We need a shielded Cat6A keystone jack for the people who wire offices and server rooms. They end the cable up a ladder or behind a rack, with ordinary pliers and nothing else, and today they lose time and small pieces there. Plan on 1,000,000 a year at a middle price. It has to work to 500 MHz under IEC 60603-7-51, carry 1 A on every contact for powered gear, and stand 1,500 V from the wires to the shell. Earth must run unbroken from the cable's screen to the plug's shell.

The front takes a standard RJ45 plug (port 11.9 x 6.8 mm, eight contacts 1.02 mm apart) and should last 750 matings. The nose is the usual 14.5 x 16 mm and goes in from behind a 14.7 x 19.3 mm cut-out in 1.5 mm sheet. Ports sit 19 mm apart along the short side of the cut-out, and one jack must come out by finger with its neighbours left in place. Keep it under 42 mm long with the cable ended and the port closed, and under 25 g. Cables are 5.5 to 8 mm thick, with solid wires from AWG 26 to 22. A 50 N pull on the plug or on the cable mustn't undo anything, anywhere from -10 to 60 C. Unused ports have to be closed against dust, and the closure mustn't get lost when someone plugs in.

We're a connector maker, so good tooling is fine at this volume. Line labour is the tight spot: no screws or rivets, and no more than one soldering pass per jack.

# The design

**What the brief fixes**

The plug, the nose and the cut-out are given. What remains is a path for eight wires from a cable behind the jack to contacts 1.02 mm apart, inside an earthed shell, within 19 mm of width and 42 mm of length. The loads are 50 N on the plug, 50 N on the cable, a finger on the panel fixing and a squeeze of pliers. Distances below run from the jack's front face.

**Getting eight wires to eight contacts**

1. *The circuit board lies across the plug's axis.* On a board along the axis, both rows of wire terminals would sit behind the contacts, one row 10.6 mm further off than the other. Across the axis, the contacts land between the rows, 3.8 to 6.8 mm from each. That keeps the tracks short and alike, which matters at 500 MHz. The wires are also pressed in along the cable's own direction.

2. *All eight wires go in at one squeeze.* Open punch-down slots need a special tool and eight strokes, and leave the wires unscreened. Here the installer lays the wires across slotted towers and pushes on a metal cap. Ribs in its plastic liner drive each wire into a forked blade. The blade's slot is 0.33 mm, under the 0.40 mm copper of AWG 26, so every size stays sprung.

3. *The two rows run along the line of ports.* The cap over them is 19.5 mm one way and about 17 mm the other. Turned a quarter, it would hit the next jack at 19 mm.

4. *Blades are pressed in, contacts are soldered.* Contact tails come through the board from the front and are soldered at the rear. Blade tails point the other way, so soldering them would take a second pass. Each has a press-fit tail instead, 1.15 mm over the belly for a hole of at most 1.09 mm.

**Touching the plug**

5. *Contacts are short cantilevers of 0.35 mm phosphor bronze.* They are 0.47 mm wide at the plug and 1.4 mm at the root. At 2 N the root sees 2 x 7.1 / (1.4 x 0.35² / 6) = 500 MPa; a root 0.47 mm wide would see about 1,480 MPa. Shanks of 1.4 mm don't fit at 1.02 mm pitch, so alternate contacts go to two rows 2 mm apart.

6. *A nylon carrier holds them.* It grips the shanks and guides the tips in a comb. The tips end 1.4 mm behind the port's metal floor, for the 1,500 V.

7. *The board's copper is to carry small plate capacitors* that work against the plug's own crosstalk. The model shows the bare board.

**One earthed shell**

8. *Housing, cap and clamp jaw are die-cast zinc, nickel plated.* The nose leaves 1.3 mm a side around the port. The groove for the shield spring takes part of it and leaves 0.95 mm at the front. A plastic body in a 0.3 mm folded shell would have 0.65 mm of plastic there, and open seams. Zinc also forms the plug's catch: 25 N on each shoulder, over 1.6 x 2.4 mm, is 6.5 MPa.

9. *Springs close the earth path.* Two bowed strips press on the plug's shell, each with 5.4 N/mm x 0.32 mm = 1.7 N. Two more join the cap to tabs on the housing.

10. *The mass limit calls for hollow castings.* The cap's outline filled solid would weigh 1.95 x 1.66 x 1.6 cm x 6.6 g/cm³ = 34 g alone.

**Holding a cable of any size**

11. *A jaw slides on the cap and clicks shut.* The cap's deck sits 30.4 mm from the face and the closed dust cover adds 0.8 mm, which leaves 10.8 mm. A gland with thread, sleeve and nut needs some 12 mm, and a spanner. The jaw's collar takes 5.4 mm and a thumb.

12. *The gap runs from 8.5 mm to 4.2 mm at the last click.* Two ribs across the collar's fixed half stand out 0.3 mm to bite the screen; a smooth collar would leave that side to friction, and friction alone holds 13 N of the 50. Clicks are 0.4 mm apart. A bowed leaf spring of stainless steel gives 0.4 mm, so it follows the cable between two clicks. Cast zinc is no spring, so the pawls are a separate flat U of hard stainless strip.

13. *The cap locks on with two nylon hooks.* Each overlaps its tower by 0.48 x 1.5 mm, so 25 N gives 35 MPa.

**In and out of the panel**

14. *A fixed hook on one side, a nylon latch on the other.* The hook stands out 1.35 mm. Ledges 16.4 mm across can't pass the 14.7 mm opening. The latch bends 1.05 mm to let the sheet by, at about 18 N when dry, and a finger frees it.

15. *The dust cover is one polypropylene piece.* Its strip clips to the nose and stays there; the flap swings on a 0.25 mm web.

**How the pieces are made**

- Housing, cap, jaw: hot-chamber zinc casting with slides. The volume pays for them. Draft is 0.5 degree or more in the deep rooms, and most edges where cavity and core pass each other lean 3 degrees.
- Terminal block, carrier, liner, latch: moulded in flame-retardant PA6, unfilled so that snaps and latch bend.
- Dust cover: moulded flat, with a window under each claw so that it needs no slide.
- Blades, contacts and springs: progressive dies. Bent strips keep one thickness; contact bends have an inner radius of 0.7 mm, two thicknesses.
- Board: four layers, etched, drilled and routed. Label: adhesive film, die-cut. No catalogue parts are bought in.

**Order of assembly**

1. Stitch eight contacts into the carrier, add the board, solder once, then press in eight blades.
2. Slide the shield springs into the housing, then this insert, which traps them.
3. Push the panel latch over the rear wall.
4. Snap on the terminal block, which shuts everything in; stick on the label and test.
5. Slide the pawl spring into the jaw and lock it with the cable spring.
6. Drop the jaw into the cap's keyholes and slide it forward; add the earth springs and snap in the liner.
7. Pack jack, cap and dust cover loose.

**Check against the brief**

- Length under 42 mm: met, 36.6 mm with cap and dust cover on.
- Ports 19 mm apart: met, 16.9 mm at most, with the jaw fully open.
- Under 25 g: met, 21 g.
- Middle price: not costed; tooling, pieces and line labour must be added up for 1,000,000 a year before release.
- Plug port, nose and cut-out: met, 11.9 x 6.8 mm at the plug's stop, 14.5 x 16 mm, and 1.7 mm between hook and ledges for the sheet.
- Cables 5.5 to 8 mm: met by the gap. Wires AWG 26 to 22: the slot suits the copper; joints to be tested.
- No screws or rivets, one soldering pass: met. Pliers only: laid out for it, but not shown until the force of the squeeze is tested.
- Less time and fewer lost pieces: open. The installer handles three loose pieces, the jack, cap and dust cover; trials on a ladder must show the gain.
- Out by finger, neighbours in place: met by layout, as the latch lies off the line of ports, needs 1.05 mm and has about 1.2 mm before its buffer; latch force to be tested.
- 500 MHz: missed on paper, and to be tested. I estimate 35.6 dB of near-end crosstalk loss for the worst pairs against a limit of 37. Before release the plate capacitors must be worked out afresh until the estimate clears 37 dB, which may cost some return loss. A change of 0.1 pF matters, so the plates must be trimmed on a network analyser.
- 1 A: to be tested. A contact is about 4 milliohm, so 4 mW.
- 1,500 V and 750 matings: to be tested.
- Earth path: continuous by layout; resistance to be tested.
- 50 N on the plug: met, 6.5 MPa at the catch against some 210 MPa for cast zinc in shear; the ledges pass the pull to the sheet.
- 50 N on the cable: missed on paper, by the clamp at any temperature and by the cap at 60 C. I estimate that the cap holds 57 N with damp nylon. At 60 C it is softer and loses more than the 7 N to spare. Larger hooks and windows, which the model doesn't have, must be worked out before release for damp PA6 at 60 C: a wider hook takes wall from the towers, and needs a wider opening in the liner, which weakens the root of its arm. The hot test then decides. By friction alone the clamp holds only about 2 x 0.3 x 21 N = 13 N, so its leaf and the collar's ribs must bite the screen; that bite and the panel latch need the same test. The bite has to add 37 N, which no sum shows yet, so the ribs' final height is to be found by test before release.
- -10 to 60 C: missed on paper, at 60 C by the cap's hooks and throughout by the clamp, with the changes named above; the rest to be tested.
- Dust: the flap is laid out to swing 135 degrees and stays on the jack; hinge life to be tested.

Trade-offs I accept: the cap has no release, so a wrong termination is costly. Even if the cap is forced off, a slot that has held thick wire should only be used again for the same size or thicker. The pawl spring I don't accept yet: it sees an estimated 940 MPa a click, and full-hard 301 strip may yield from about 965 MPa, so a harder temper or a slimmer back to the U must be worked out before release. The housing's wall thins to about 0.65 mm beside the blade tails, which the casting trials must prove.

design.py (build123d, millimetres) builds the pieces and their assembly, and ends with product, the parts list, where each made piece names the folder of its shop programs. Its other words: bodies: what moves as one, the first standing still; joins: how the copies of a body hold; joints: a tree, each at 0 in the pose drawn; after: joints that move first; holds_by: the pair that keeps a setting, or hand, or load; loose: taken away before the rest moves; flexible: thin and springy; stops: copies that meet at the end of a range; followers: pushed along until they touch; order: each copy with the way it comes from, and how far; show: about six seconds of the product at work; bends: pressed aside as the other moves; limbs: a latch, tab or flap that bends as part of its piece; yearly: how many are made in a year; spec: the ratings, loads, sizes and flows of such a product; turn: leaves its place by turning; tools: tool points with their payload. Part 1 of 2:

FILE: design.py
"""Shielded Cat6A keystone jack, with its rear cap and dust cover lying beside it."""
from math import radians, tan

from build123d import *


DRAFT, LEAST_DRAFT, CAST_R = 0.6, 0.5, 0.3
SHUT_OFF = 3  # lean of an edge at which the halves of a mould pass each other
PLAY, FIT, CLICK = 0.05, 0.1, 0.2  # play a side at a seat and at a sliding fit; overtravel of a catch
ADD, CUT = Mode.ADD, Mode.SUBTRACT

# Housing. Its face is z = 0; the panel latch is at -x, the fixed hook at +x.
NOSE_X, NOSE_Y = 8, 7.25  # keystone face, 16 x 14.5
REAR_AT, REAR_X, RIM_Z, LIP_Y, LIP_Z = -0.7, 8.7, 19.6, 4.9, 20.1
WAIST_X, WAIST_Y, WAIST_Z0, WAIST_Z1 = -7.8, 7.15, 12.2, 14.4
HOOK_Y, HOOK_OUT, HOOK_Z0, HOOK_Z1 = 3, 1.35, 5.3, 8
LEDGE_Y, LEDGE_Z0, LEDGE_Z1 = 8.2, 9.7, 11.3  # hook and ledges take a keystone cut-out, 19.3 x 14.7 in 1.5 sheet
TAB_X, TAB_IN, TAB_OUT, TAB_Z = 4.3, 7.2, 7.9, 15.6
EYE_X, EYE_Z0, EYE_Z1 = 2.65, 16, 17.2
NOTCH_X0, NOTCH_X1, NOTCH_Y, NOTCH_Z = -7.35, -4.7, 6.2, 2.5
KEEP_Y, KEEP_Z = 5.65, 1.25  # pocket for the dust cover's claw
PORT_X0, PORT_X1, PORT_Y, LEAD_IN = -3.2, 3.6, 5.95, 0.3  # RJ45 jack to IEC 60603-7, 11.9 x 6.8
STEP_X, STEP_Y, KEY_X, KEY_Y = 5.2, 3.15, 6.8, 2.03  # RJ45 latch slots, 6.3 and 4.06
FRONT_Z, CATCH_Z, STOP_Z = 1.2, 2.4, 8.6  # front wall, plug catch and plug stop
APRON_Z = 1.6  # the port's floor, which leads the plug up to the comb
STOP_X0, STOP_X1, STOP_Y, STOP_TOP = 1.4, 4.3, 4.05, 9.6  # lugs that stop the plug
ROOM_X0, ROOM_X1, ROOM_Y, BED_Y = -7.05, 6.2, 6.05, 4.85  # room for the carrier
GROOVE_AT, GROOVE_X, GROOVE_Y = -0.2, 1.05, 6.3  # grooves for the shield springs
SEAT_X, SEAT_Y, CLEAR_Z = 7.6, 6.5, 13.7  # seat of the board, and the room round the blades' tails
BUFFER_X = -9.1  # buffer behind the latch
SADDLE_Y, SADDLE_Z = 4.85, 18.5  # notch in the rim for the latch

# Board; only its two ears touch the housing, which keeps 1.4 of creepage to the pads (IEC 60603-7)
BOARD_X, BOARD_Y, BOARD_Z, BOARD_T, BOARD_R, EAR_X, EAR_Y = 6.3, 5.9, 15.1, 1.6, 0.5, 7.5, 1.7
BOARD_TOP = BOARD_Z + BOARD_T
CONTACT_HOLE, BLADE_HOLE = 0.8, 1

# Spring contacts: short cantilevers, whose two kinds part right behind the plug to keep the crosstalk low
PITCH = 1.02  # RJ45
CONTACT_YS = [(3.5 - k) * PITCH for k in range(8)]  # contacts 1 to 8
CONTACT_W, SHANK_W, SHOULDER_W, CONTACT_T, CONTACT_R = 0.47, 1.4, 1, 0.35, 0.7  # the shank narrows to a shoulder that stays on its pad
SHORT_X, SHORT_KNEE, LONG_X, LONG_KNEE = -2.2, 11.4, -0.2, 9.2
TIP_Z = APRON_Z + 1.5  # keeps 1.4 of creepage to the housing (IEC 60603-7)
TOUCH_X, TOUCH_Z, TAPER_Z0, TAPER_Z1, TAIL_Z = -1.8, 6.8, 9, 13.4, 17.3
RAMP_ANGLE, BACK_ANGLE, JOG_ANGLE = 25, 25, 60
CONTACT_EDGE = [(CONTACT_W / 2, 0), (CONTACT_W / 2, TAPER_Z0), (SHANK_W / 2, TAPER_Z1), (SHANK_W / 2, BOARD_Z - 0.2),
                (SHOULDER_W / 2, BOARD_Z), (CONTACT_W / 2, BOARD_Z), (CONTACT_W / 2, TAIL_Z)]
CONTACT_PADS = [((LONG_X if k % 2 else SHORT_X) - REAR_AT, y) for k, y in enumerate(CONTACT_YS)]

# Contact carrier
CARRIER_X0, CARRIER_X1, CARRIER_Y, CHEEK_Y, BACK_Z, STITCH = -5.1, 3.7, 5.75, 4.5, 13.9, 0.08
BED_X, COMB_X, COMB_Y, COMB_Z, COMB_SLOT = -6.1, -3.3, 4.2, 5.6, 0.57
BACK_X = -2.95  # the carrier's two rooms meet on a slope, from the back plate's edge down to the comb
SLOPE_X = BACK_X - (BACK_Z - COMB_Z) * tan(radians(SHUT_OFF))

# Shield springs, drawn unbent: a rib of the carrier presses on the long leg, which keeps both ends on the groove's floor
SHIELD_T, SHIELD_R, CROWN_Y, CROWN_Z, SHIELD_Z0, SHIELD_Z1, KEEPER_Y = 0.2, 3, 5.5, 5.5, FRONT_Z + FIT, 12.5, 6.03
# The front end wedges in the groove until the carrier is in; the rear end is too wide to go in first
SHIELD_EDGE = [(GROOVE_X + 0.04, 0), (GROOVE_X + 0.04, SHIELD_Z0 + 0.6), (GROOVE_X - FIT, SHIELD_Z0 + 1),
               (GROOVE_X - FIT, SHIELD_Z1 - 1), (GROOVE_X + FIT, SHIELD_Z1 - 0.6), (GROOVE_X + FIT, CLEAR_Z)]

# Terminal block, about the middle of the housing's rear
BLOCK_Y, SKIRT_X, BRIM_Z, SHELF_X, SHELF_Z, FLOOR_Z = 7.2, 7.55, 20.4, 8.15, 21.7, 21
TOWER_IN, TOWER_OUT, POST_Z, SHOULDER_Z, TOWER_Z, PEAK_Z = 3.3, 7.3, 22.2, 26.4, 26.9, 27.9
ROW_X = (TOWER_IN + TOWER_OUT) / 2
PAIR_Y, PAIR_PITCH, WIRE_SLOT, POST_EDGE, POST_TOP = 4.05, 3.1, 0.86, 0.22, 2.7
SLOT_YS = [s * PAIR_Y + t * PAIR_PITCH / 2 for s in (1, -1) for t in (1, -1)]
RECESS_X, RECESS_Y, RECESS_Z, BARB_Y, BARB_Z = 4.45, 6.7, 21.5, 7.52, 16.8
WINDOW_Y, WINDOW_Z, RAMP_Z = 0.85, 23.8, 25.1
TONGUE_X, TONGUE_T, BARB_RAKE = 2.55, 0.7, 0.3  # the catch is raked, so that a pull draws it in
HOLLOW_X, HOLLOW_Y, HOLLOW_Z, SOLE_X, SOLE_Y, FUNNEL = 6.6, 6.3, 20, 4.2, 4.9, 0.6
LABEL_X, LABEL_Y, LABEL_T, LABEL_R = 3.1, 6.65, 0.1, 0.3

# IDC blades, for solid wire of AWG 26 to 22
BLADE_W, BLADE_TOP, BLADE_T, BLADE_Z = 2.1, 1.7, 0.4, 26.4
BLADE_SLOT, BLADE_ROOT, BLADE_BACKED, BLADE_MOUTH = 0.33, 20.4, 23.2, 25.4
HEEL_Y, HEEL_Z = -0.25, 18.2  # notch that keeps the outer blades off the housing
PIN_W, PIN_NECK, PIN_AT, PIN_Z = 1.15, 0.84, 0.7, 14.3  # press-fit tail for a plated hole of 1 +0.09 -0.06 (IEC 60352-5), drawn unsqueezed
PIN_EYE, PIN_EYE_END, PIN_EYE_Z, BELLY_Z, BELLY_L = 0.48, 0.16, 14.85, BOARD_Z + BOARD_T / 2, 0.5  # its eye and belly
BLADES = [(x, y, 1 if i % 2 else -1) for x in (-ROW_X, ROW_X) for i, y in enumerate(SLOT_YS)]  # place, and the side of the tail
BLADE_PADS = [(x, y + side * PIN_AT) for x, y, side in BLADES]

# Panel latch; the cut-out holds it 0.3 bent, which presses the housing on the panel
LATCH_X, LATCH_T, LATCH_Y, LATCH_TIP, LATCH_BARB = -11.6, 1.15, 4.75, 4.6, 0.75
LATCH_ROOT, LATCH_LEG, LATCH_LEAN, LATCH_TAPER, LATCH_SWING = 17, 0.9, 0.45, 0.12, 9
LATCH_CREST = HOOK_Z1 - 0.6
# The tip leans in, so that the cut-out's edge meets its lead-in as the jack rocks about the fixed hook
LATCH_NOSE, LATCH_NOSE_R, LATCH_LEAD, LATCH_LEAD_ANGLE = -9.95, 0.25, 1.4, 42
PINCH_X0, PINCH_X1 = REAR_AT - REAR_X + 0.04, REAR_AT - SEAT_X - 0.08  # the saddle is 0.08 tight on the wall

# Cap, standing on its legs
CAP_X, CAP_Y, CAP_TOP_X, CAP_TOP_Y, CAP_Z, CAP_R = 9.75, 8.3, 9.5, 7.95, 16, 1.3
CUP_X, CUP_Y, ROOF_Z, CUP_DRAFT = 8.9, 7.5, 14.4, 1.5  # inside
TOE_X, TOE_Y, KNEE_Z, LEG_Z, DECK_Z, TRACK_X = 5.6, 6.3, 3, 4.9, 15.2, 7.8
GAP_X = [(TOE_X, 0), (TAB_X + 0.35, KNEE_Z), (TAB_X + 0.1, LEG_Z, 0.2)]  # half of the gap between two legs
GAP_Y = [(TOE_Y, 0), (SADDLE_Y + 0.3, KNEE_Z), (SADDLE_Y, LEG_Z, 0.2)]
CAP_ON = LIP_Z - LEG_Z  # height of the cap when it sits on the jack
SILL_X, SILL_Z, SILL_Y0, SILL_Y1 = 8.35, 13.7, 3, 5.6
BORE_R, BORE_AT, NECK_R = 4.6, 0.3, 5.45
BITE, BITE_X, BITE_ZS = 0.3, 1.8, (DECK_Z, 19.85)  # ribs across the cable, in the fixed half of the collar
DECK_X, DECK_Y, DECK_RIM, VENT_X0, VENT_X1, VENT_Y0, VENT_Y1 = 4.8, 6.4, 0.6, 4.2, 4.9, 3.9, 5.6
FLANGE_X, FLANGE_Y, FLANGE_Z0, FLANGE_Z1, FLANGE_R = 6.2, 6.8, 19.1, 20.6, 1.5
FIXED_Y, TIE_X, TIE_Z = 0.9, 1.4, 15.6
LUG_T, LUG_Y, BAR_Y, BAR_Z = 0.85, 8.2, 7.55, 17.7
TOOTH_PITCH, TEETH, ROOT_X, CREST_X, RACK_Z = 0.4, 13, 5.2, 5.5, 18.55  # ratchet
RACK_END = FIXED_Y + TEETH * TOOTH_PITCH
GUIDE_X0, GUIDE_X1, GUIDE_Y, GUIDE_Z0, GUIDE_Z1, GUIDE_T = 1.6, 2.3, 6.65, 9.4, 13.8, 0.7  # lipped guides for the earth springs

# Clamp jaw, in the cap's frame; the gap for the cable runs from 8.5 to 4.2
JAW_Y, PLATE_Y0, PLATE_Y1, PLATE_T, NECK_Y, ARM_X, ARM_Y = -2.8, -7.6, -0.7, 0.7, 3.6, 5.3, 1.2
OPEN, TRAVEL = -2 * TOOTH_PITCH, FIXED_Y - JAW_Y
PEG_X, PEG_Y0, PEG_Y1, FOOT_X, FOOT_T, DROP_IN = 5.4, -3.3, -2, 4.8, 0.6, 2.5  # pegs and feet under the deck

# Cable spring, a bowed leaf that follows the cable between two clicks, and whose slot bites it
LEAF_X, LEAF_Y, LEAF_W, LEAF_T, LEAF_R, LEAF_BOW, LEAF_SLOT, LEAF_SLOT_L = 5.15, -3.85, 3.8, 0.3, 3, 0.4, 1, 7
LEAF_LIP = 3.9  # the jaw's lips press on the bow from here outward
LEAF_EDGE = [(LEAF_W / 2, -FLANGE_X), (LEAF_W / 2, FLANGE_X)]

# Pawl spring, drawn unbent: the ratchet spreads its arms
PAWL_X, PAWL_Y0, PAWL_Y1, PAWL_T, PAWL_BACK, PAWL_PRELOAD, PAWL_SWING = 5.6, -4.85, 3.3, 0.5, 0.7, 0.1, 4.8

# Earth springs, which bond the cap to the housing's tabs
EARTH_T, EARTH_R, EARTH_KNEE, EARTH_TOUCH, EARTH_TIP = 0.2, 0.4, 10, 4.1, (7.1, 3.6)
EARTH_EDGE = [(GUIDE_X1 - FIT, 0), (GUIDE_X1 - FIT, 11), (GUIDE_X0 - FIT, 12.5), (GUIDE_X0 - FIT, ROOF_Z)]

# Liner, in the cap's frame
LINER_Y, LINER_IN, LINER_OUT, LINER_Z0, LINER_Z1, LINER_FOOT = 6.6, 7.75, 8.45, 12.8, 13.5, 6.9  # its ends leave room for the gate's vestige
FINGER_Y0, FINGER_Y1, FINGER_Z, FINGER_BARB, SLIT = 3.3, 4.8, 9, 0.5, 0.45
FINGER_CATCH, FINGER_LAND, FINGER_IN = SILL_Z + FIT, 0.3, 7.5
STUFFER_T, STUFFER_GAP, STUFFER_Z = 0.7, 0.35, 8.2
CATCH_ARM, CATCH_T, CATCH_Y, CATCH_X, CATCH_TOP = 1.7, 0.85, 0.75, 6.8, WINDOW_Z - CAP_ON - 0.15  # hook for the tower's window

# Dust cover, lying on its outer face; x runs from the end of the strip. It is held to the nose's outline, to pass the cut-out
COVER_L, COVER_T, HINGE_X0, HINGE_X1, HINGE_T, HINGE_Y = 2 * NOSE_X, 0.8, 3.65, 5, 0.25, 6.6
CLIP_X0, CLIP_X1, CLIP_Y, CLIP_Z = 0.75, 3.2, 6.3, 3.2
CLAW_X0, CLAW_X1, CLAW_Y, CLAW_Z = 1.5, 2.9, 5.85, COVER_T + KEEP_Z + CLICK
RIB_T, RIB_Z, WING_Y, WING_Z, GRIP_L, GRIP_Y = 0.65, 2.8, 4.5, 1.7, 0.75, 4.1
BEAD_R, BEAD_TIGHT, RIB_CLEAR, FLAP_SWING = 0.35, 0.15, 0.35, 135

CAP_AT, COVER_AT, COVER_LIFT = (-1.75, -26.8, 0), (12.5, -11, 0), 15


def block(x0, x1, y0, y1, z0, z1, draft=0, mode=ADD, r=0):
    """A block with these sizes at z0, narrowing toward z1 by the draft (widening, if that is negative); r rounds its corners."""
    dx, dy, dz = abs(x1 - x0), abs(y1 - y0), abs(z1 - z0)
    lean = dz * tan(radians(draft))
    body = Solid.make_wedge(dx, dz, dy, lean, lean, dx - lean, dy - lean).moved(Pos(-dx / 2, -dz / 2, -dy / 2))
    if r:
        body = body.fillet(r, body.edges().group_by(Axis.Y)[1])
    add(body.moved(Location(((x0 + x1) / 2, (y0 + y1) / 2, (z0 + z1) / 2), (90 if z1 > z0 else -90, 0, 0))), mode=mode)


def prism(axis, start, end, points, mode=ADD):
    """An outline in the other two coordinates, drawn out along an axis; a point's third number rounds it."""
    plane = {"x": Plane.YZ.offset(start), "y": Plane.XZ.offset(-start), "z": Plane.XY.offset(start)}[axis]
    with BuildSketch(plane) as outline:
        Polygon(*[p[:2] for p in points], align=None)
        for p in points:
            if len(p) == 3:
                fillet(outline.vertices().sort_by_distance((*p[:2], 0))[0], p[2])
    extrude(outline.sketch, end - start, dir=[axis == a for a in "xyz"], mode=mode)


def both_sides(half):
    """An outline from its half, mirrored in the first coordinate."""
    return half + [(-p[0], *p[1:]) for p in reversed(half)]


def side_box(side, x0, x1, y0, y1, z0, z1):
    """Two corners of a box on the +x side (1), or of its mirror image (-1)."""
    x0, x1 = sorted((side * x0, side * x1))
    return [[x0, y0, z0], [x1, y1, z1]]


def slope(run, angle):
    return run * tan(radians(angle))


def strip(corners, edge, thickness, radius):
    """Strip bent in the XZ plane, with its middle running through the corners; the edge gives its half width at each height."""
    with BuildPart() as bent:
        with BuildLine(Plane.XZ) as middle:
            FilletPolyline(*corners, radius=radius + thickness / 2)
        path = Wire(middle.edges())
        with BuildSketch(Plane(path @ 0, x_dir=(0, 1, 0), z_dir=path % 0)):
            Rectangle(2 * max(edge)[0] + 1, thickness)
        sweep(path=path)
        prism("x", min(corners)[0] - 1, max(corners)[0] + 1, both_sides(edge), Mode.INTERSECT)
    return bent.part


def flare(middle, half, z):
    """Outline of an opening in the port's wall, which begins at z and widens toward the plug's stop."""
    return [(middle + u, v) for u, v in both_sides([(half, z), (half + slope(STOP_Z - z, SHUT_OFF), STOP_Z)])]


def make_housing():
    back, seat0, seat1 = REAR_AT - REAR_X, REAR_AT - SEAT_X, REAR_AT + SEAT_X
    with BuildPart() as housing:
        prism("y", 0, NOSE_Y, [(-NOSE_X, 0), (NOSE_X, 0), (NOSE_X, RIM_Z), (back, RIM_Z), (back, WAIST_Z1 + 0.6), (back + 0.6, WAIST_Z1),
                               (WAIST_X, WAIST_Z1, 0.8), (WAIST_X, STOP_Z + 0.5), (-NOSE_X, STOP_Z)])
        fillet(housing.edges().filter_by(Axis.Z).group_by(Axis.Y)[-1].sort_by(Axis.X)[-1], 0.2)
        prism("x", back, NOSE_X, [(NOSE_Y, LEDGE_Z1), (WAIST_Y, WAIST_Z0), (WAIST_Y, WAIST_Z1 + 0.2), (NOSE_Y, TAB_Z - 0.2)], CUT)
        # Panel stop, fixed hook, and the lip that meets the cap
        prism("x", WAIST_X, NOSE_X, [(SEAT_Y, LEDGE_Z0), (LEDGE_Y, LEDGE_Z0, 0.2), (LEDGE_Y, LEDGE_Z1), (WAIST_Y, WAIST_Z0), (SEAT_Y, WAIST_Z0)])
        prism("y", 0, HOOK_Y, [(NOSE_X, HOOK_Z0), (NOSE_X + HOOK_OUT, HOOK_Z0 + 1.4), (NOSE_X + HOOK_OUT, HOOK_Z1, 0.15), (NOSE_X, HOOK_Z1)])
        # Buffer that lets the latch free itself, but not the jack shift off its hook
        prism("y", 0, HOOK_Y, [(-NOSE_X, HOOK_Z1 - 0.8), (BUFFER_X, HOOK_Z1), (BUFFER_X, LEDGE_Z0 - 0.5), (WAIST_X, LEDGE_Z0), (WAIST_X, HOOK_Z1)])
        prism("x", seat1, NOSE_X, [(0, RIM_Z), (LIP_Y + 0.3, RIM_Z), (LIP_Y, LIP_Z), (0, LIP_Z)])
        # Open rear with the board's seat, and the tab whose eye takes the block's barb
        block(seat0, seat1, -SEAT_Y, SEAT_Y, BOARD_Z, BOARD_TOP, -DRAFT, CUT, CAST_R)
        block(seat0 - 0.02, seat1 + 0.02, -TAB_OUT, TAB_OUT, BOARD_TOP, LIP_Z, -DRAFT, CUT)
        prism("x", REAR_AT - TAB_X, REAR_AT + TAB_X, [(TAB_IN, TAB_Z), (NOSE_Y, TAB_Z), (TAB_OUT, TAB_Z + 1), (TAB_OUT, LIP_Z, 0.2),
                                                      (TAB_IN + 0.2, LIP_Z), (TAB_IN + 0.04, LIP_Z - 0.3), (TAB_IN, BOARD_TOP)])
        prism("x", REAR_AT - EYE_X, REAR_AT + EYE_X, [(0, EYE_Z0), (NOSE_Y, EYE_Z0), (NOSE_Y, TAB_Z), (TAB_OUT, TAB_Z),
                                                      (TAB_OUT, EYE_Z1 + BARB_RAKE * (TAB_OUT - TAB_IN)), (TAB_IN, EYE_Z1), (0, EYE_Z1)], CUT)
        # Notch and pocket for the dust cover's clip
        prism("x", NOTCH_X0, NOTCH_X1, [(NOSE_Y, 0), (NOSE_Y, NOTCH_Z), (KEEP_Y, NOTCH_Z), (KEEP_Y, KEEP_Z), (NOTCH_Y, KEEP_Z), (NOTCH_Y, 0)], CUT)
        # Core-out beside the plug's latch
        block(STOP_X1 + 0.1, ROOM_X1 - 0.1, STOP_Y, PORT_Y, FRONT_Z, STOP_Z, -DRAFT, CUT, CAST_R)
        mirror(about=Plane.XZ)
        # RJ45 port, with the catch for the plug's latch
        block(PORT_X0, PORT_X1, -PORT_Y, PORT_Y, STOP_Z, 0, -LEAST_DRAFT, CUT)
        block(0, STEP_X, -STEP_Y, STEP_Y, 0, CATCH_Z, mode=CUT)
        block(0, KEY_X, -KEY_Y, KEY_Y, 0, CATCH_Z, mode=CUT)
        block(PORT_X0, PORT_X1, -PORT_Y, PORT_Y, LEAD_IN, 0, -45, CUT)
        block(0, KEY_X, -STEP_Y, STEP_Y, CATCH_Z, BOARD_Z, -DRAFT, CUT)
        # Rooms for carrier and shield springs, and the latch's notch
        block(ROOM_X0, 0, -BED_Y - FIT, BED_Y + FIT, STOP_Z, APRON_Z, DRAFT, CUT, CAST_R)
        block(ROOM_X0, ROOM_X1, -ROOM_Y, ROOM_Y, STOP_Z, BOARD_Z, -DRAFT, CUT, CAST_R)
        block(GROOVE_AT - GROOVE_X, GROOVE_AT + GROOVE_X, -GROOVE_Y, GROOVE_Y, FRONT_Z, BOARD_Z, -DRAFT, CUT)
        block(back, 0, -SADDLE_Y, SADDLE_Y, SADDLE_Z, RIM_Z, -DRAFT, CUT)
        # Shallow reliefs that lean the edges where these rooms open into the port
        prism("x", PORT_X0 - FIT, 0, flare(0, BED_Y + FIT, APRON_Z), CUT)
        prism("x", 0, PORT_X1 + FIT, flare(0, STEP_Y, CATCH_Z), CUT)
        prism("y", -ROOM_Y, ROOM_Y, flare(GROOVE_AT, GROOVE_X, FRONT_Z), CUT)
        # Relief and bevel that keep the metal away from the board's pads
        block(ROOM_X0, ROOM_X1, -SEAT_Y, SEAT_Y, BOARD_Z, CLEAR_Z, DRAFT, CUT, CAST_R)
        prism("y", CAST_R - ROOM_Y, ROOM_Y - CAST_R, [(ROOM_X0, BOARD_Z - 0.5), (ROOM_X0, BOARD_Z), (ROOM_X0 - 0.5, BOARD_Z)], CUT)
        # Lugs that stop the plug, so that a knock on it doesn't reach the board
        for s in (1, -1):
            block(STOP_X0, STOP_X1, s * STOP_Y, s * GROOVE_Y, STOP_Z, STOP_TOP, DRAFT)
    return housing.part

def post(y0, y1, shoulder, top, top_x, top_y):
    """One post of a tower, with bevelled corners and a head that narrows to top_x by top_y."""
    with BuildSketch(Plane((ROW_X, (y0 + y1) / 2, POST_Z))) as foot:
        chamfer(Rectangle(TOWER_OUT - TOWER_IN, abs(y1 - y0)).vertices(), POST_EDGE)
    shaft = extrude(foot.sketch, shoulder - POST_Z, taper=DRAFT)
    with BuildSketch(Plane((ROW_X, (y0 + y1) / 2, top))) as crown:
        chamfer(Rectangle(top_x, top_y).vertices(), POST_EDGE / 2)
    loft([shaft.faces().sort_by(Axis.Z)[-1], crown.sketch.face()], ruled=True)

def make_terminal_block():
    gap, reach, outer, inner = WIRE_SLOT / 2, ROW_X - TOWER_IN, *SLOT_YS[:2]
    with BuildPart() as body:
        prism("y", -BLOCK_Y, BLOCK_Y, [(0, BOARD_TOP), (SKIRT_X, BOARD_TOP), (SKIRT_X, RIM_Z), (REAR_X, RIM_Z), (REAR_X, BRIM_Z), (SHELF_X, BRIM_Z + 0.5),
                                       (SHELF_X, SHELF_Z, 0.15), (TOWER_OUT, SHELF_Z), (TOWER_OUT, POST_Z), (TOWER_IN, POST_Z), (TOWER_IN, FLOOR_Z), (0, FLOOR_Z)])
        # Round, bevelled floors of the wire slots
        for y in SLOT_YS:
            with BuildSketch(Plane((ROW_X, y, POST_Z))):
                Polygon(*both_sides([(reach, 0), (reach, gap + POST_EDGE), (reach - POST_EDGE, gap)]), align=None)
            revolve(axis=Axis((0, y, POST_Z), (1, 0, 0)), mode=CUT)
        # End posts, pointed posts that split each pair, and the middle post
        for s in (1, -1):
            post(s * (outer + gap), s * BLOCK_Y, SHOULDER_Z, TOWER_Z, POST_TOP, 0.75)
            post(s * (inner + gap), s * (outer - gap), SHOULDER_Z, PEAK_Z, 0.9, 0.35)
        post(gap - inner, inner - gap, SHOULDER_Z, TOWER_Z, POST_TOP, 3.6)
        # Ramp and window for the liner's hook; the window's mouth widens downward
        prism("y", -WINDOW_Y, WINDOW_Y, [(TOWER_OUT, RAMP_Z), (TOWER_OUT, TOWER_Z), (TOWER_OUT - 1, TOWER_Z)], CUT)
        block(ROW_X, TOWER_OUT, -WINDOW_Y, WINDOW_Y, WINDOW_Z, BOARD_TOP, -DRAFT, CUT)
        block(HOLLOW_X, TOWER_OUT, -WINDOW_Y, WINDOW_Y, WINDOW_Z, RIM_Z, -SHUT_OFF, CUT)
        # Pockets that back the blades' beams, and funnels that lead into them at the skirt and at the floor
        half, side = BLADE_T / 2 + FIT, BLADE_W / 2 + PLAY
        for y in SLOT_YS:
            for z in (PEAK_Z, BOARD_TOP):
                block(ROW_X - half, ROW_X + half, y - side, y + side, POST_Z, z, -DRAFT, CUT)
        for y, z in ((outer + side, BOARD_TOP), (HOLLOW_Y, HOLLOW_Z)):
            prism("y", -y, y, [(ROW_X - FUNNEL, z), (ROW_X + FUNNEL, z), (ROW_X, z + 2 * FUNNEL)], CUT)
        mirror(about=Plane.YZ)
        # Hollow underside, whose walls stay off the board
        block(-HOLLOW_X, HOLLOW_X, -HOLLOW_Y, HOLLOW_Y, HOLLOW_Z, BOARD_TOP, -DRAFT, CUT)
        block(-REAR_X, REAR_X, -SADDLE_Y, SADDLE_Y, BOARD_TOP, RIM_Z, mode=CUT)
        # Recess at each end, with the tongue that snaps into the housing's tab; slits free its sides, and its tip is cut back to clear the board
        root, face, catch = RECESS_Y - TONGUE_T, TAB_IN - PLAY, EYE_Z1 - FIT
        tongue = [(root, HOLLOW_Z), (root + 0.03, EYE_Z1 + CLICK), (RECESS_Y + FIT, EYE_Z0 + 0.15), (face - FIT, EYE_Z0 + 0.15), (BARB_Y, BARB_Z), (BARB_Y, catch),
                  (face, catch - BARB_RAKE * (BARB_Y - face)), (face, EYE_Z1 + 0.4), (RECESS_Y + 0.02, EYE_Z1 + 0.9), (RECESS_Y, HOLLOW_Z)]
        for s in (1, -1):
            block(-RECESS_X, RECESS_X, s * RECESS_Y, s * TAB_OUT, RECESS_Z, BOARD_TOP, -DRAFT, CUT)
            block(-TOWER_IN, TOWER_IN, s * root, s * TAB_OUT, HOLLOW_Z, BOARD_TOP, -DRAFT, CUT)
            prism("x", -TONGUE_X, TONGUE_X, [(s * y, z) for y, z in tongue])
            for t in (1, -1):
                block(t * TONGUE_X, t * TOWER_IN, s * root, s * TAB_OUT, HOLLOW_Z, FLOOR_Z, mode=CUT)
                # Foot that holds the board down
                block(t * TOWER_IN, t * SOLE_X, s * SOLE_Y, s * SEAT_Y, HOLLOW_Z, BOARD_TOP, DRAFT)
        # Relief for the housing's lip, and the groove that tells the two rows apart
        prism("x", TOWER_OUT, REAR_X, both_sides([(LIP_Y + 0.35, RIM_Z), (LIP_Y + PLAY, LIP_Z)]), CUT)
        block(-TOWER_IN - 0.8, 0, -0.7, 0.7, FLOOR_Z, TOWER_Z, -DRAFT, CUT)
    return body.part


def make_label():
    with BuildPart() as label:
        with BuildSketch():
            RectangleRounded(2 * LABEL_X, 2 * LABEL_Y, LABEL_R)
        extrude(amount=LABEL_T)
    return label.part


def blade_outline():
    """Across the blade, and height: two beams with a V mouth, a heel that stands on the board, and the pointed tail to one side."""
    side, top, slot, neck, belly = BLADE_W / 2, BLADE_TOP / 2, BLADE_SLOT / 2, PIN_NECK / 2, PIN_W / 2
    beams = both_sides([(side, HEEL_Z), (side, BLADE_BACKED), (top, BLADE_Z, 0.15), (top - 0.3, BLADE_Z, 0.15), (slot, BLADE_MOUTH, 0.5), (slot, BLADE_ROOT, 0.15)])
    tail = both_sides([(neck, BOARD_TOP), (belly, BELLY_Z + BELLY_L / 2, 1), (belly, BELLY_Z - BELLY_L / 2, 1), (neck, PIN_EYE_Z), (0.2, PIN_Z)])
    return beams + [(HEEL_Y, HEEL_Z, 0.2), (HEEL_Y, BOARD_TOP), *[(PIN_AT - y, *rest) for y, *rest in tail]]


def eye_outline():
    """The eye of the needle, which lets the tail's belly close in its hole"""
    eye = both_sides([(PIN_EYE_END / 2, PIN_EYE_Z, 0.08), (PIN_EYE / 2, BELLY_Z, 1), (PIN_EYE_END / 2, BOARD_TOP + FIT, 0.08)])
    return [(PIN_AT + y, *rest) for y, *rest in eye]


def make_idc_blade():
    with BuildPart() as blade:
        prism("x", -BLADE_T / 2, BLADE_T / 2, blade_outline())
        prism("x", -BLADE_T / 2, BLADE_T / 2, eye_outline(), CUT)
    return blade.part


def make_board():
    side = [(BOARD_X, BOARD_Y), (BOARD_X, EAR_Y), (EAR_X, EAR_Y), (EAR_X, -EAR_Y), (BOARD_X, -EAR_Y), (BOARD_X, -BOARD_Y)]
    with BuildPart() as board:
        with BuildSketch():
            fillet(Polygon(*both_sides(side[::-1]), align=None).vertices(), BOARD_R)
            with Locations(CONTACT_PADS):
                Circle(CONTACT_HOLE / 2, mode=CUT)
            with Locations(BLADE_PADS):
                Circle(BLADE_HOLE / 2, mode=CUT)
        extrude(amount=BOARD_T)
    return board.part


def contact_corners(row, knee):
    """From the tail in the board, across to the knee, over the crown that the plug's blade touches, and down the ramp into the comb."""
    knee_x = TOUCH_X - slope(knee - TOUCH_Z, BACK_ANGLE)
    return [(row, TAIL_Z), (row, knee + slope(row - knee_x, 90 - JOG_ANGLE)), (knee_x, knee), (TOUCH_X, TOUCH_Z),
            (TOUCH_X - slope(TOUCH_Z - TIP_Z, RAMP_ANGLE), TIP_Z)]


def make_short_contact():
    return strip(contact_corners(SHORT_X, SHORT_KNEE), CONTACT_EDGE, CONTACT_T, CONTACT_R)


def make_long_contact():
    return strip(contact_corners(LONG_X, LONG_KNEE), CONTACT_EDGE, CONTACT_T, CONTACT_R)


def make_contact_carrier():
    back = ROOM_X0 + PLAY
    with BuildPart() as carrier:
        # Frame that stands on the housing's shoulder and lugs and bears the board, with keys and ribs that shut the shield springs in
        block(back, CARRIER_X1, -CARRIER_Y, CARRIER_Y, STOP_TOP, BOARD_Z, DRAFT, r=CAST_R)
        block(back, COMB_X, -CARRIER_Y, CARRIER_Y, STOP_TOP, STOP_Z, DRAFT, r=CAST_R)
        block(GROOVE_AT - GROOVE_X, GROOVE_AT + GROOVE_X, -GROOVE_Y, GROOVE_Y, SHIELD_Z1 + CLICK, CLEAR_Z)
        block(GROOVE_AT - GROOVE_X, GROOVE_AT + GROOVE_X, -KEEPER_Y, KEEPER_Y, SHIELD_Z1 + CLICK, STOP_TOP, DRAFT)
        block(ROOM_X0, CARRIER_X0, -ROOM_Y, ROOM_Y, CLEAR_Z, BOARD_Z, mode=CUT)
        # Bed, and the two rooms in which the contacts bend
        block(back + PLAY, COMB_X - PLAY, -BED_Y, BED_Y, STOP_Z, APRON_Z + CLICK, LEAST_DRAFT, r=CAST_R)
        prism("y", -CHEEK_Y, CHEEK_Y, [(SLOPE_X, COMB_Z), (BACK_X, BACK_Z), (SLOPE_X, BACK_Z)])
        block(BED_X, BACK_X, -COMB_Y, COMB_Y, COMB_Z, BOARD_Z, -DRAFT, CUT)
        block(BACK_X, STOP_X1, -CHEEK_Y, CHEEK_Y, BACK_Z, STOP_TOP, -SHUT_OFF, CUT)
        # Comb for the tips, and tight slots into which the shanks are stitched
        for x, y in CONTACT_PADS:
            block(BED_X + FIT, COMB_X, y - COMB_SLOT / 2, y + COMB_SLOT / 2, COMB_Z, APRON_Z, -DRAFT, CUT)
            with Locations((REAR_AT + x, y, BOARD_Z)):
                Box(CONTACT_T, SHANK_W - STITCH, 2 * (BOARD_Z - BACK_Z), mode=CUT)
    return carrier.part


def shield_corners():
    """A shallow bow: both ends stand on the groove's floor, and the crown stands into the port."""
    ends = [(GROOVE_Y + slope(z - FRONT_Z, DRAFT) - SHIELD_T / 2, z) for z in (SHIELD_Z1, SHIELD_Z0)]
    return [ends[0], (CROWN_Y + SHIELD_T / 2, CROWN_Z), ends[1]]


def make_shield_spring():
    return strip(shield_corners(), SHIELD_EDGE, SHIELD_T, SHIELD_R)


def make_panel_latch():
    def on_lead(rise):
        return LATCH_NOSE - 2 * LATCH_NOSE_R - slope(rise, LATCH_LEAD_ANGLE), LATCH_TIP + rise

    outside, inside, back, heel = PINCH_X0, PINCH_X1, LATCH_X + LATCH_T, on_lead(LATCH_LEAD - 0.2)
    with BuildPart() as latch:
        # Arm, hanging from a saddle over the housing's wall
        prism("y", -LATCH_Y, LATCH_Y, [
            (inside + LATCH_LEG, BOARD_TOP + CLICK), (inside + LATCH_LEG, RIM_Z), (LATCH_X + LATCH_LEAN, RIM_Z, 1.6), (LATCH_X, HOOK_Z1),
            heel, (*on_lead(0), LATCH_NOSE_R), (LATCH_NOSE, LATCH_TIP, LATCH_NOSE_R), (back + PLAY, LATCH_CREST, 3),
            (back + LATCH_LEAN, LATCH_ROOT, 0.4), (outside, LATCH_ROOT),
            (outside, SADDLE_Z), (inside, SADDLE_Z), (inside, LATCH_ROOT + 0.3), (inside + 0.3, BOARD_TOP + CLICK)])
        # Barb that springs out in front of the panel
        prism("y", 0.4 - LATCH_Y, LATCH_Y - 0.4, [(LATCH_X + 0.3, HOOK_Z1), (LATCH_X - LATCH_BARB, HOOK_Z1, 0.2),
                                                  (LATCH_X - LATCH_BARB, LATCH_CREST), on_lead(LATCH_LEAD), heel])
        # Draft on the sides
        prism("x", LATCH_X - 2, 0, both_sides([(LATCH_Y - PLAY, LATCH_TIP), (LATCH_Y, HOOK_Z1), (LATCH_Y - LATCH_TAPER, RIM_Z)]), Mode.INTERSECT)
    return latch.part


def make_cap():
    with BuildPart() as cap:
        for z, x, y in ((0, CAP_X, CAP_Y), (CAP_Z, CAP_TOP_X, CAP_TOP_Y)):
            with BuildSketch(Plane.XY.offset(z)):
                RectangleRounded(2 * x, 2 * y, CAP_R)
        loft(ruled=True)
        fillet(cap.edges().group_by(Axis.Z)[-1], CAP_R - 0.1)
        block(-CUP_X, CUP_X, -CUP_Y, CUP_Y, 0, ROOF_Z, CUP_DRAFT, CUT, CAST_R)
        # Four legs, and the jaw's track
        prism("y", -CAP_Y, CAP_Y, both_sides(GAP_X), CUT)
        prism("x", -CAP_X, CAP_X, both_sides(GAP_Y), CUT)
        block(-TRACK_X, TRACK_X, -CAP_Y, CAP_Y, DECK_Z, CAP_Z, mode=CUT)
        # Fixed half of the collar
        with BuildSketch(Plane.XY.offset(DECK_Z)):
            with Locations((0, BORE_AT)):
                Circle(NECK_R)
            with Locations((0, FIXED_Y)):
                Rectangle(2 * ROOT_X, FLANGE_Y, align=(Align.CENTER, Align.MIN), mode=Mode.INTERSECT)
        extrude(amount=FLANGE_Z0 - DECK_Z)
        prism("z", FLANGE_Z0, FLANGE_Z1, both_sides([(FLANGE_X, FIXED_Y, 0.4), (FLANGE_X, FLANGE_Y, FLANGE_R)]))
        # Ratchet teeth under the flange
        teeth = [(x, FIXED_Y + k * TOOTH_PITCH) for k in range(1, TEETH + 1) for x in (CREST_X, ROOT_X)]
        prism("z", RACK_Z, FLANGE_Z0, both_sides([(ROOT_X, FIXED_Y), *teeth[:-1]]))
        # Cable bore, window for a tie, sunk step in the deck, and the lug for the drain wire
        with BuildSketch(Plane((0, BORE_AT, ROOF_Z))):
            Circle(BORE_R)
        extrude(amount=FLANGE_Z1 - ROOF_Z, mode=CUT)
        fillet([e for e in cap.edges().filter_by(Axis.Z) if abs(e.center().Y - FIXED_Y) < 0.01 and abs(e.center().X) < BORE_R], CAST_R)
        fillet(cap.edges().group_by(Axis.Z)[-1], 0.15)
        block(-BORE_R, BORE_R, JAW_Y, BORE_AT, ROOF_Z, DECK_Z, mode=CUT)
        block(-TIE_X, TIE_X, 0, FLANGE_Y, TIE_Z, FLANGE_Z0, mode=CUT)
        # Ribs that bite the cable's screen, above and below the tie's window; their ends and backs run into the bore's wall
        crest = BORE_AT + BORE_R - BITE
        for z in BITE_ZS:
            prism("x", -BITE_X, BITE_X, [(crest, z), (crest + 0.4, z - 0.35), (crest + 0.4, z + 0.35)])
        block(-DECK_X - DECK_RIM, DECK_X + DECK_RIM, DECK_Y - DECK_RIM, CUP_Y, ROOF_Z, GUIDE_Z1)
        block(-DECK_X, DECK_X, DECK_Y, CAP_Y, ROOF_Z, DECK_Z, mode=CUT)
        prism("x", -LUG_T / 2, LUG_T / 2, [(DECK_Y, FLANGE_Z0), (LUG_Y, FLANGE_Z0), (LUG_Y, FLANGE_Z1 - 0.8), (LUG_Y + 0.25, FLANGE_Z1 - 0.6),
                                           (LUG_Y + 0.25, FLANGE_Z1, 0.35), (DECK_Y, FLANGE_Z1)])
        block(-TIE_X, TIE_X, BAR_Y, LUG_Y, BAR_Z, FLANGE_Z0)
        for s in (1, -1):
            # Slot beside the collar
            block(s * VENT_X0, s * VENT_X1, VENT_Y0, VENT_Y1, ROOF_Z, DECK_Z, mode=CUT)
            # Keyhole for the jaw's peg and foot
            block(s * (PEG_X - FIT), s * (FLANGE_X + FIT), PEG_Y0 - DROP_IN - FIT, PEG_Y1 + TRAVEL + FIT, ROOF_Z, DECK_Z, mode=CUT)
            block(s * (FOOT_X - FIT), s * FLANGE_X, PEG_Y0 - DROP_IN - FIT, PEG_Y1 - DROP_IN + FIT, ROOF_Z, DECK_Z, mode=CUT)
            # Stop for an earth spring
            block(-GUIDE_X1 - GUIDE_T, GUIDE_X1 + GUIDE_T, s * (GUIDE_Y - GUIDE_T), s * CUP_Y, ROOF_Z, GUIDE_Z1)
            for t in (1, -1):
                # Window for a barb of the liner
                block(s * SILL_X, s * CAP_X, t * SILL_Y0, t * SILL_Y1, SILL_Z, CAP_Z, mode=CUT)
                # Guide for an earth spring, and its lip
                block(s * GUIDE_X1, s * (GUIDE_X1 + GUIDE_T), t * (GUIDE_Y - GUIDE_T), t * CUP_Y, GUIDE_Z1, GUIDE_Z0, DRAFT)
                block(s * GUIDE_X0, s * (GUIDE_X1 + GUIDE_T), t * (GUIDE_Y - GUIDE_T), t * GUIDE_Y, GUIDE_Z1, GUIDE_Z0, DRAFT)
                # Ribs that steady the leg on the housing's corner when the cable is pulled sideways
                block(s * (SEAT_X + 0.25), s * (SEAT_X + 0.65), t * (NOSE_Y + FIT), t * (CUP_Y + FIT), 1, ROOF_Z, -DRAFT)
                block(s * (REAR_X + FIT), s * (CUP_X + FIT), t * (TOE_Y + 0.1), t * (TOE_Y + 0.5), 1, LINER_Z0, -DRAFT)
    return cap.part


def earth_corners():
    """From the flange that rests on the liner to the wall, back to the guides' lips, past the wall's lower edge, and round the crown."""
    def on_wall(z):
        return CUP_Y - slope(z, CUP_DRAFT) - EARTH_T / 2

    top, knee = LINER_Z1 + EARTH_T / 2, GUIDE_Y - slope(GUIDE_Z1 - EARTH_KNEE, DRAFT) + EARTH_T / 2
    crown = knee + (on_wall(LEG_Z) - knee) * (EARTH_KNEE - EARTH_TOUCH) / (EARTH_KNEE - LEG_Z)
    return [(GUIDE_Y - GUIDE_T, top), (on_wall(top) + 0.07, top), (knee, EARTH_KNEE), (crown, EARTH_TOUCH), EARTH_TIP]


def make_earth_spring():
    return strip(earth_corners(), EARTH_EDGE, EARTH_T, EARTH_R)

def make_clamp_jaw():
    top, under = RACK_Z - FIT, ROOF_Z - FIT
    with BuildPart() as jaw:
        # Flange with the cable's seat, plate that slides on the deck, and the oval neck between them
        prism("z", FLANGE_Z0, FLANGE_Z1, both_sides([(FLANGE_X, -FLANGE_Y, FLANGE_R), (FLANGE_X, JAW_Y, 0.2)]))
        with BuildSketch(Plane((0, BORE_AT, FLANGE_Z0))):
            Circle(BORE_R)
        extrude(amount=FLANGE_Z1, mode=CUT)
        fillet(jaw.edges().group_by(Axis.Z)[-1], 0.15)
        prism("z", DECK_Z, DECK_Z + PLATE_T, both_sides([(TRACK_X - FIT, PLATE_Y0, 1), (TRACK_X - FIT, PLATE_Y1, 0.2), (ARM_X, PLATE_Y1), (ARM_X, JAW_Y)]))
        fillet(jaw.faces().filter_by(Axis.Z).group_by(Axis.Z)[1].edges().filter_by(lambda e: e.center().Y < JAW_Y - FIT), 0.15)
        with BuildSketch(Plane((0, JAW_Y, DECK_Z))):
            Ellipse(FLANGE_X, NECK_Y)
            Rectangle(2 * FLANGE_X, FLANGE_Y, align=(Align.CENTER, Align.MIN), mode=CUT)
        extrude(amount=FLANGE_Z0 - DECK_Z)
        for s in (1, -1):
            # Arm that slides beside the fixed half; cast zinc is no spring, so the pawl spring forms its top
            prism("x", *sorted((s * ARM_X, s * FLANGE_X)), [(JAW_Y, DECK_Z), (ARM_Y, DECK_Z), (ARM_Y, top - 0.4), (ARM_Y - 0.7, top), (JAW_Y, top)])
            # Peg, and the foot that holds the jaw down
            block(s * PEG_X, s * FLANGE_X, PEG_Y0, PEG_Y1, under, DECK_Z)
            block(s * FOOT_X, s * FLANGE_X, PEG_Y0, PEG_Y1, under - FOOT_T, under)
        # Slot for the pawl spring, and the lipped pocket for the cable spring, which locks it in
        block(-FLANGE_X, FLANGE_X, PAWL_Y0, 0, top, FLANGE_Z0, mode=CUT)
        block(-LEAF_LIP, LEAF_LIP, LEAF_Y, 0, DECK_Z, top, DRAFT, CUT)
        block(-LEAF_X - FIT, LEAF_X + FIT, LEAF_Y, LEAF_Y + LEAF_T + FIT, DECK_Z, top, DRAFT, CUT)
    return jaw.part


def leaf_corners():
    return [(LEAF_T / 2, LEAF_X), (LEAF_T / 2 + LEAF_BOW, 0), (LEAF_T / 2, -LEAF_X)]


def make_cable_spring():
    with BuildPart() as leaf:
        add(strip(leaf_corners(), LEAF_EDGE, LEAF_T, LEAF_R))
        with BuildSketch(Plane.YZ):
            SlotOverall(LEAF_SLOT_L, LEAF_SLOT, rotation=90)
        extrude(amount=LEAF_T + LEAF_BOW, mode=CUT)
    return leaf.part


def pawl_outline():
    """A U whose corners bear on the cable spring's ends. Each arm has two teeth, and a bevelled tip under which a fingernail lifts it."""
    point, back = ROOT_X - PAWL_PRELOAD, PAWL_Y0 + PAWL_BACK
    ramp = (PAWL_X - point) * TOOTH_PITCH / (CREST_X - ROOT_X)
    teeth = [p for y in (FIXED_Y + 3 * TOOTH_PITCH, FIXED_Y + TOOTH_PITCH) for p in ((PAWL_X, y + ramp), (point, y), (PAWL_X, y))]
    return both_sides([(FLANGE_X, PAWL_Y0, 1.2), (FLANGE_X, PAWL_Y1), (FLANGE_X - 0.25, PAWL_Y1), *teeth,
                       (PAWL_X, LEAF_Y, 0.35), (LEAF_X - 0.7, LEAF_Y), (LEAF_X - 1.5, back)])


def make_pawl_spring():
    with BuildPart() as pawl:
        prism("z", 0, PAWL_T, pawl_outline())
    return pawl.part


def make_liner():
    arm, nose, hole = TOWER_OUT, CATCH_TOP - 1.3, CATCH_Y + slope(LINER_Z1 - CATCH_TOP, SHUT_OFF)
    with BuildPart() as liner:
        block(0, LINER_OUT, 0, LINER_Y, LINER_Z0, LINER_Z1)
        # Notch for the cap's guide, and the ledge that keeps an earth spring in it
        block(0, GUIDE_X1 + GUIDE_T + FIT, GUIDE_Y - GUIDE_T - FIT, LINER_Y, LINER_Z0, LINER_Z1, mode=CUT)
        block(0, GUIDE_X0 - FIT, 0, GUIDE_Y - FIT, LINER_Z0, LINER_Z1)
        # Wall that keeps cut wire ends off the cap
        block(LINER_IN, LINER_OUT, CATCH_ARM + SLIT, LINER_Y, LINER_Z0, LINER_FOOT, LEAST_DRAFT)
        block(LINER_IN, LINER_OUT, CATCH_ARM, LINER_Y, LINER_Z1, ROOF_Z)
        # Finger, slit from the wall, with the barb for the cap's window and a rib behind it
        block(FINGER_IN - 0.7, LINER_IN, FINGER_Y0 - SLIT, FINGER_Y1 + SLIT, LINER_Z0, LINER_Z1, mode=CUT)
        prism("y", FINGER_Y0, FINGER_Y1, [(LINER_OUT, FINGER_CATCH), (LINER_OUT + FINGER_BARB, FINGER_CATCH), (LINER_OUT + FINGER_BARB, FINGER_CATCH + FINGER_LAND),
                                          (LINER_OUT, ROOF_Z), (FINGER_IN, ROOF_Z), (FINGER_IN, LINER_Z0), (LINER_IN + FIT, FINGER_Z)])
        for y in (FINGER_Y0 - SLIT, FINGER_Y1):
            block(LINER_IN - 0.5, LINER_OUT + 0.5, y, y + SLIT, FINGER_Z, ROOF_Z, -DRAFT, CUT)
        # Stuffers that push each wire home on both sides of its blade, each backed by a rib under the cap's roof
        for y, rib in zip(SLOT_YS, (DECK_X + DECK_RIM + FIT, TOWER_IN + 0.8)):
            y0, y1 = y - STUFFER_T / 2, y + STUFFER_T / 2
            block(TOWER_IN + 0.8, LINER_IN + 0.3, y0, y1, LINER_Z0, STUFFER_Z, DRAFT)
            block(ROW_X - STUFFER_GAP, ROW_X + STUFFER_GAP, y0, y1, BLADE_Z - CAP_ON + 0.3, STUFFER_Z, -DRAFT, CUT)
            block(rib, LINER_IN, y0, y1, LINER_Z1, ROOF_Z)
        # Guide between the towers, and a tapered divider for the pairs
        block(0, TOWER_IN - 0.3, 3, 5.8, LINER_Z0, LINER_Z0 - 1.5)
        block(1, 2.4, 4.8, 5.8, LINER_Z0, LINER_Z0 - 3.5, 3)
        mirror(about=Plane.XZ)
        # Hook for the tower's window
        block(CATCH_X - 0.6, arm, -hole, hole, LINER_Z0, LINER_Z1, mode=CUT)
        block(arm, arm + CATCH_T, -CATCH_ARM, CATCH_ARM, LINER_Z0, nose, LEAST_DRAFT)
        prism("y", -CATCH_ARM, CATCH_ARM, [(arm + CATCH_T, CATCH_TOP), (arm + CATCH_T, nose), (arm + 0.45, nose)], CUT)
        prism("y", -CATCH_Y, CATCH_Y, [(arm + 0.2, CATCH_TOP), (CATCH_X, CATCH_TOP), (CATCH_X, CATCH_TOP - 0.3), (arm + 0.2, nose)])
        # Channel for the jaw's foot, and the stop that keeps it from backing into its keyhole
        block(FOOT_X - FIT, FLANGE_X + FIT, PEG_Y0, 0, LINER_Z1, ROOF_Z, mode=CUT)
        block(FOOT_X, FLANGE_X, -SLOT_YS[0] - STUFFER_T / 2, PEG_Y0 + OPEN, LINER_Z1, ROOF_Z)
        mirror(about=Plane.YZ)
        with BuildSketch(Plane((0, BORE_AT, LINER_Z1))):
            Circle(BORE_R)
        extrude(amount=-2.3, mode=CUT)
    return liner.part


def make_dust_cover():
    wing, step, key = NOSE_X + PORT_X1 - 0.4, NOSE_X + STEP_X - RIB_CLEAR, NOSE_X + KEY_X - RIB_CLEAR
    with BuildPart() as cover:
        # Strip, living hinge and flap
        prism("y", 0, NOSE_Y, [(0, 0), (COVER_L, 0), (COVER_L, COVER_T), (HINGE_X1 + 0.5, COVER_T), (HINGE_X1, HINGE_T),
                               (HINGE_X0, HINGE_T), (CLIP_X1, COVER_T), (0, COVER_T)])
        block(HINGE_X0, HINGE_X1, HINGE_Y, NOSE_Y, 0, COVER_T, mode=CUT)
        # Clip, with a window under its claw
        prism("y", CLIP_Y, NOSE_Y, [(CLIP_X0, COVER_T), (CLIP_X1, COVER_T), (CLIP_X1, CLIP_Z - 0.4), (CLIP_X1 - 0.3, CLIP_Z),
                                    (CLIP_X0 + 0.3, CLIP_Z), (CLIP_X0, CLIP_Z - 0.4)])
        prism("x", CLAW_X0, CLAW_X1, [(CLIP_Y, CLAW_Z), (CLAW_Y, CLAW_Z), (CLAW_Y, CLAW_Z + 0.3), (CLIP_Y, CLIP_Z - 0.15)])
        block(CLAW_X0 - 0.1, CLAW_X1 + 0.1, CLIP_Y - 1, CLIP_Y, 0, COVER_T, mode=CUT)
        # Rib that enters the port's latch slot, falling to two low wings
        prism("z", COVER_T, RIB_Z, [(key, 0), (key, KEY_Y - FIT), (step, KEY_Y - FIT), (step, STEP_Y - 0.1), (wing, STEP_Y - 0.2), (wing, WING_Y),
                                    (wing - RIB_T, WING_Y), (wing - RIB_T, STEP_Y - 0.2 - RIB_T), (step - RIB_T, STEP_Y - 0.1 - RIB_T),
                                    (step - RIB_T, KEY_Y - RIB_T), (key - RIB_T, KEY_Y - RIB_T), (key - RIB_T, 0)])
        prism("y", 0, NOSE_Y, [(wing - 1, WING_Z), (wing, WING_Z), (step - RIB_T, RIB_Z), (wing - 1, RIB_Z)], CUT)
        lead_in = [e for e in cover.edges() if abs(e.center().Z - RIB_Z) < 0.01 and e.center().X > step - 0.01 and e.center().Y > 0.1]
        chamfer([e for e in lead_in if e.center().Y > KEY_Y - 2 * FIT or e.center().X > key - 0.01], 0.2)
        # Tapered bead that wedges in the slot and keeps the flap shut
        with Locations(((step + key) / 2, KEY_Y + BEAD_TIGHT - BEAD_R, COVER_T)):
            Cone(BEAD_R, BEAD_R - BEAD_TIGHT, RIB_Z - COVER_T - 0.4, align=(Align.CENTER, Align.CENTER, Align.MIN))
        # Finger lip with its scoop
        prism("z", 0, COVER_T, [(COVER_L, 0), (COVER_L + GRIP_L, 0), (COVER_L + GRIP_L, GRIP_Y - 0.8), (COVER_L, GRIP_Y)])
        scoop = (COVER_L + 0.5, 0, COVER_T + 0.9)
        with BuildSketch(Plane(scoop)):
            Polygon((0, 0), (1.4, 0), (1.4, GRIP_Y - 1), (0.9, GRIP_Y), (0, GRIP_Y), align=None)
        revolve(axis=Axis(scoop, (0, 1, 0)), mode=CUT)
        mirror(about=Plane.XZ)
    return cover.part


if __name__ == "__main__":
    short, long, blade = make_short_contact(), make_long_contact(), make_idc_blade()
    shield, earth = make_shield_spring(), make_earth_spring()
    assembly = Compound(children=[
        Location((0, 0, 0)) * make_housing(),  # Housing-1
        Location((REAR_AT, 0, 0)) * make_terminal_block(),  # Terminal block-1
        Location((REAR_AT, 0, FLOOR_Z)) * make_label(),  # Label-1
        Location((REAR_AT, 0, BOARD_Z)) * make_board(),  # Board-1
        *[Location((REAR_AT + x, y, 0), (0, 0, 90 - 90 * side)) * blade for x, y, side in BLADES],  # IDC blade
        *[Location((0, y, 0)) * short for y in CONTACT_YS[0::2]],  # Short contact
        *[Location((0, y, 0)) * long for y in CONTACT_YS[1::2]],  # Long contact
        Location((0, 0, 0)) * make_contact_carrier(),  # Contact carrier-1
        *[Location((GROOVE_AT, 0, 0), (0, 0, turn)) * shield for turn in (90, -90)],  # Shield spring
        Location((0, 0, 0)) * make_panel_latch(),  # Panel latch-1
        Location(CAP_AT) * make_cap(),  # Cap-1
        Location(CAP_AT) * make_clamp_jaw(),  # Clamp jaw-1
        Location(CAP_AT) * Pos(0, 0, RACK_Z) * make_pawl_spring(),  # Pawl spring-1
        Location(CAP_AT) * Location((0, LEAF_Y, DECK_Z + LEAF_W / 2), (90, 90, 0)) * make_cable_spring(),  # Cable spring-1
        *[Location(CAP_AT, (0, 0, turn)) * earth for turn in (90, -90)],  # Earth spring
        Location(CAP_AT) * make_liner(),  # Liner-1
        Location(COVER_AT) * make_dust_cover(),  # Dust cover-1
    ])

blades = [f"IDC blade-{n}" for n in range(1, 9)]
contacts = [f"{kind} contact-{n}" for kind in ("Short", "Long") for n in range(1, 5)]
pawls = {"right pawl": 1, "left pawl": -1}
hooks = {"right hook": 1, "left hook": -1}
earths = ["Earth spring-1", "Earth spring-2"]

product = {
    "name": "Shielded Cat6A keystone jack",
    "yearly": 1000000,
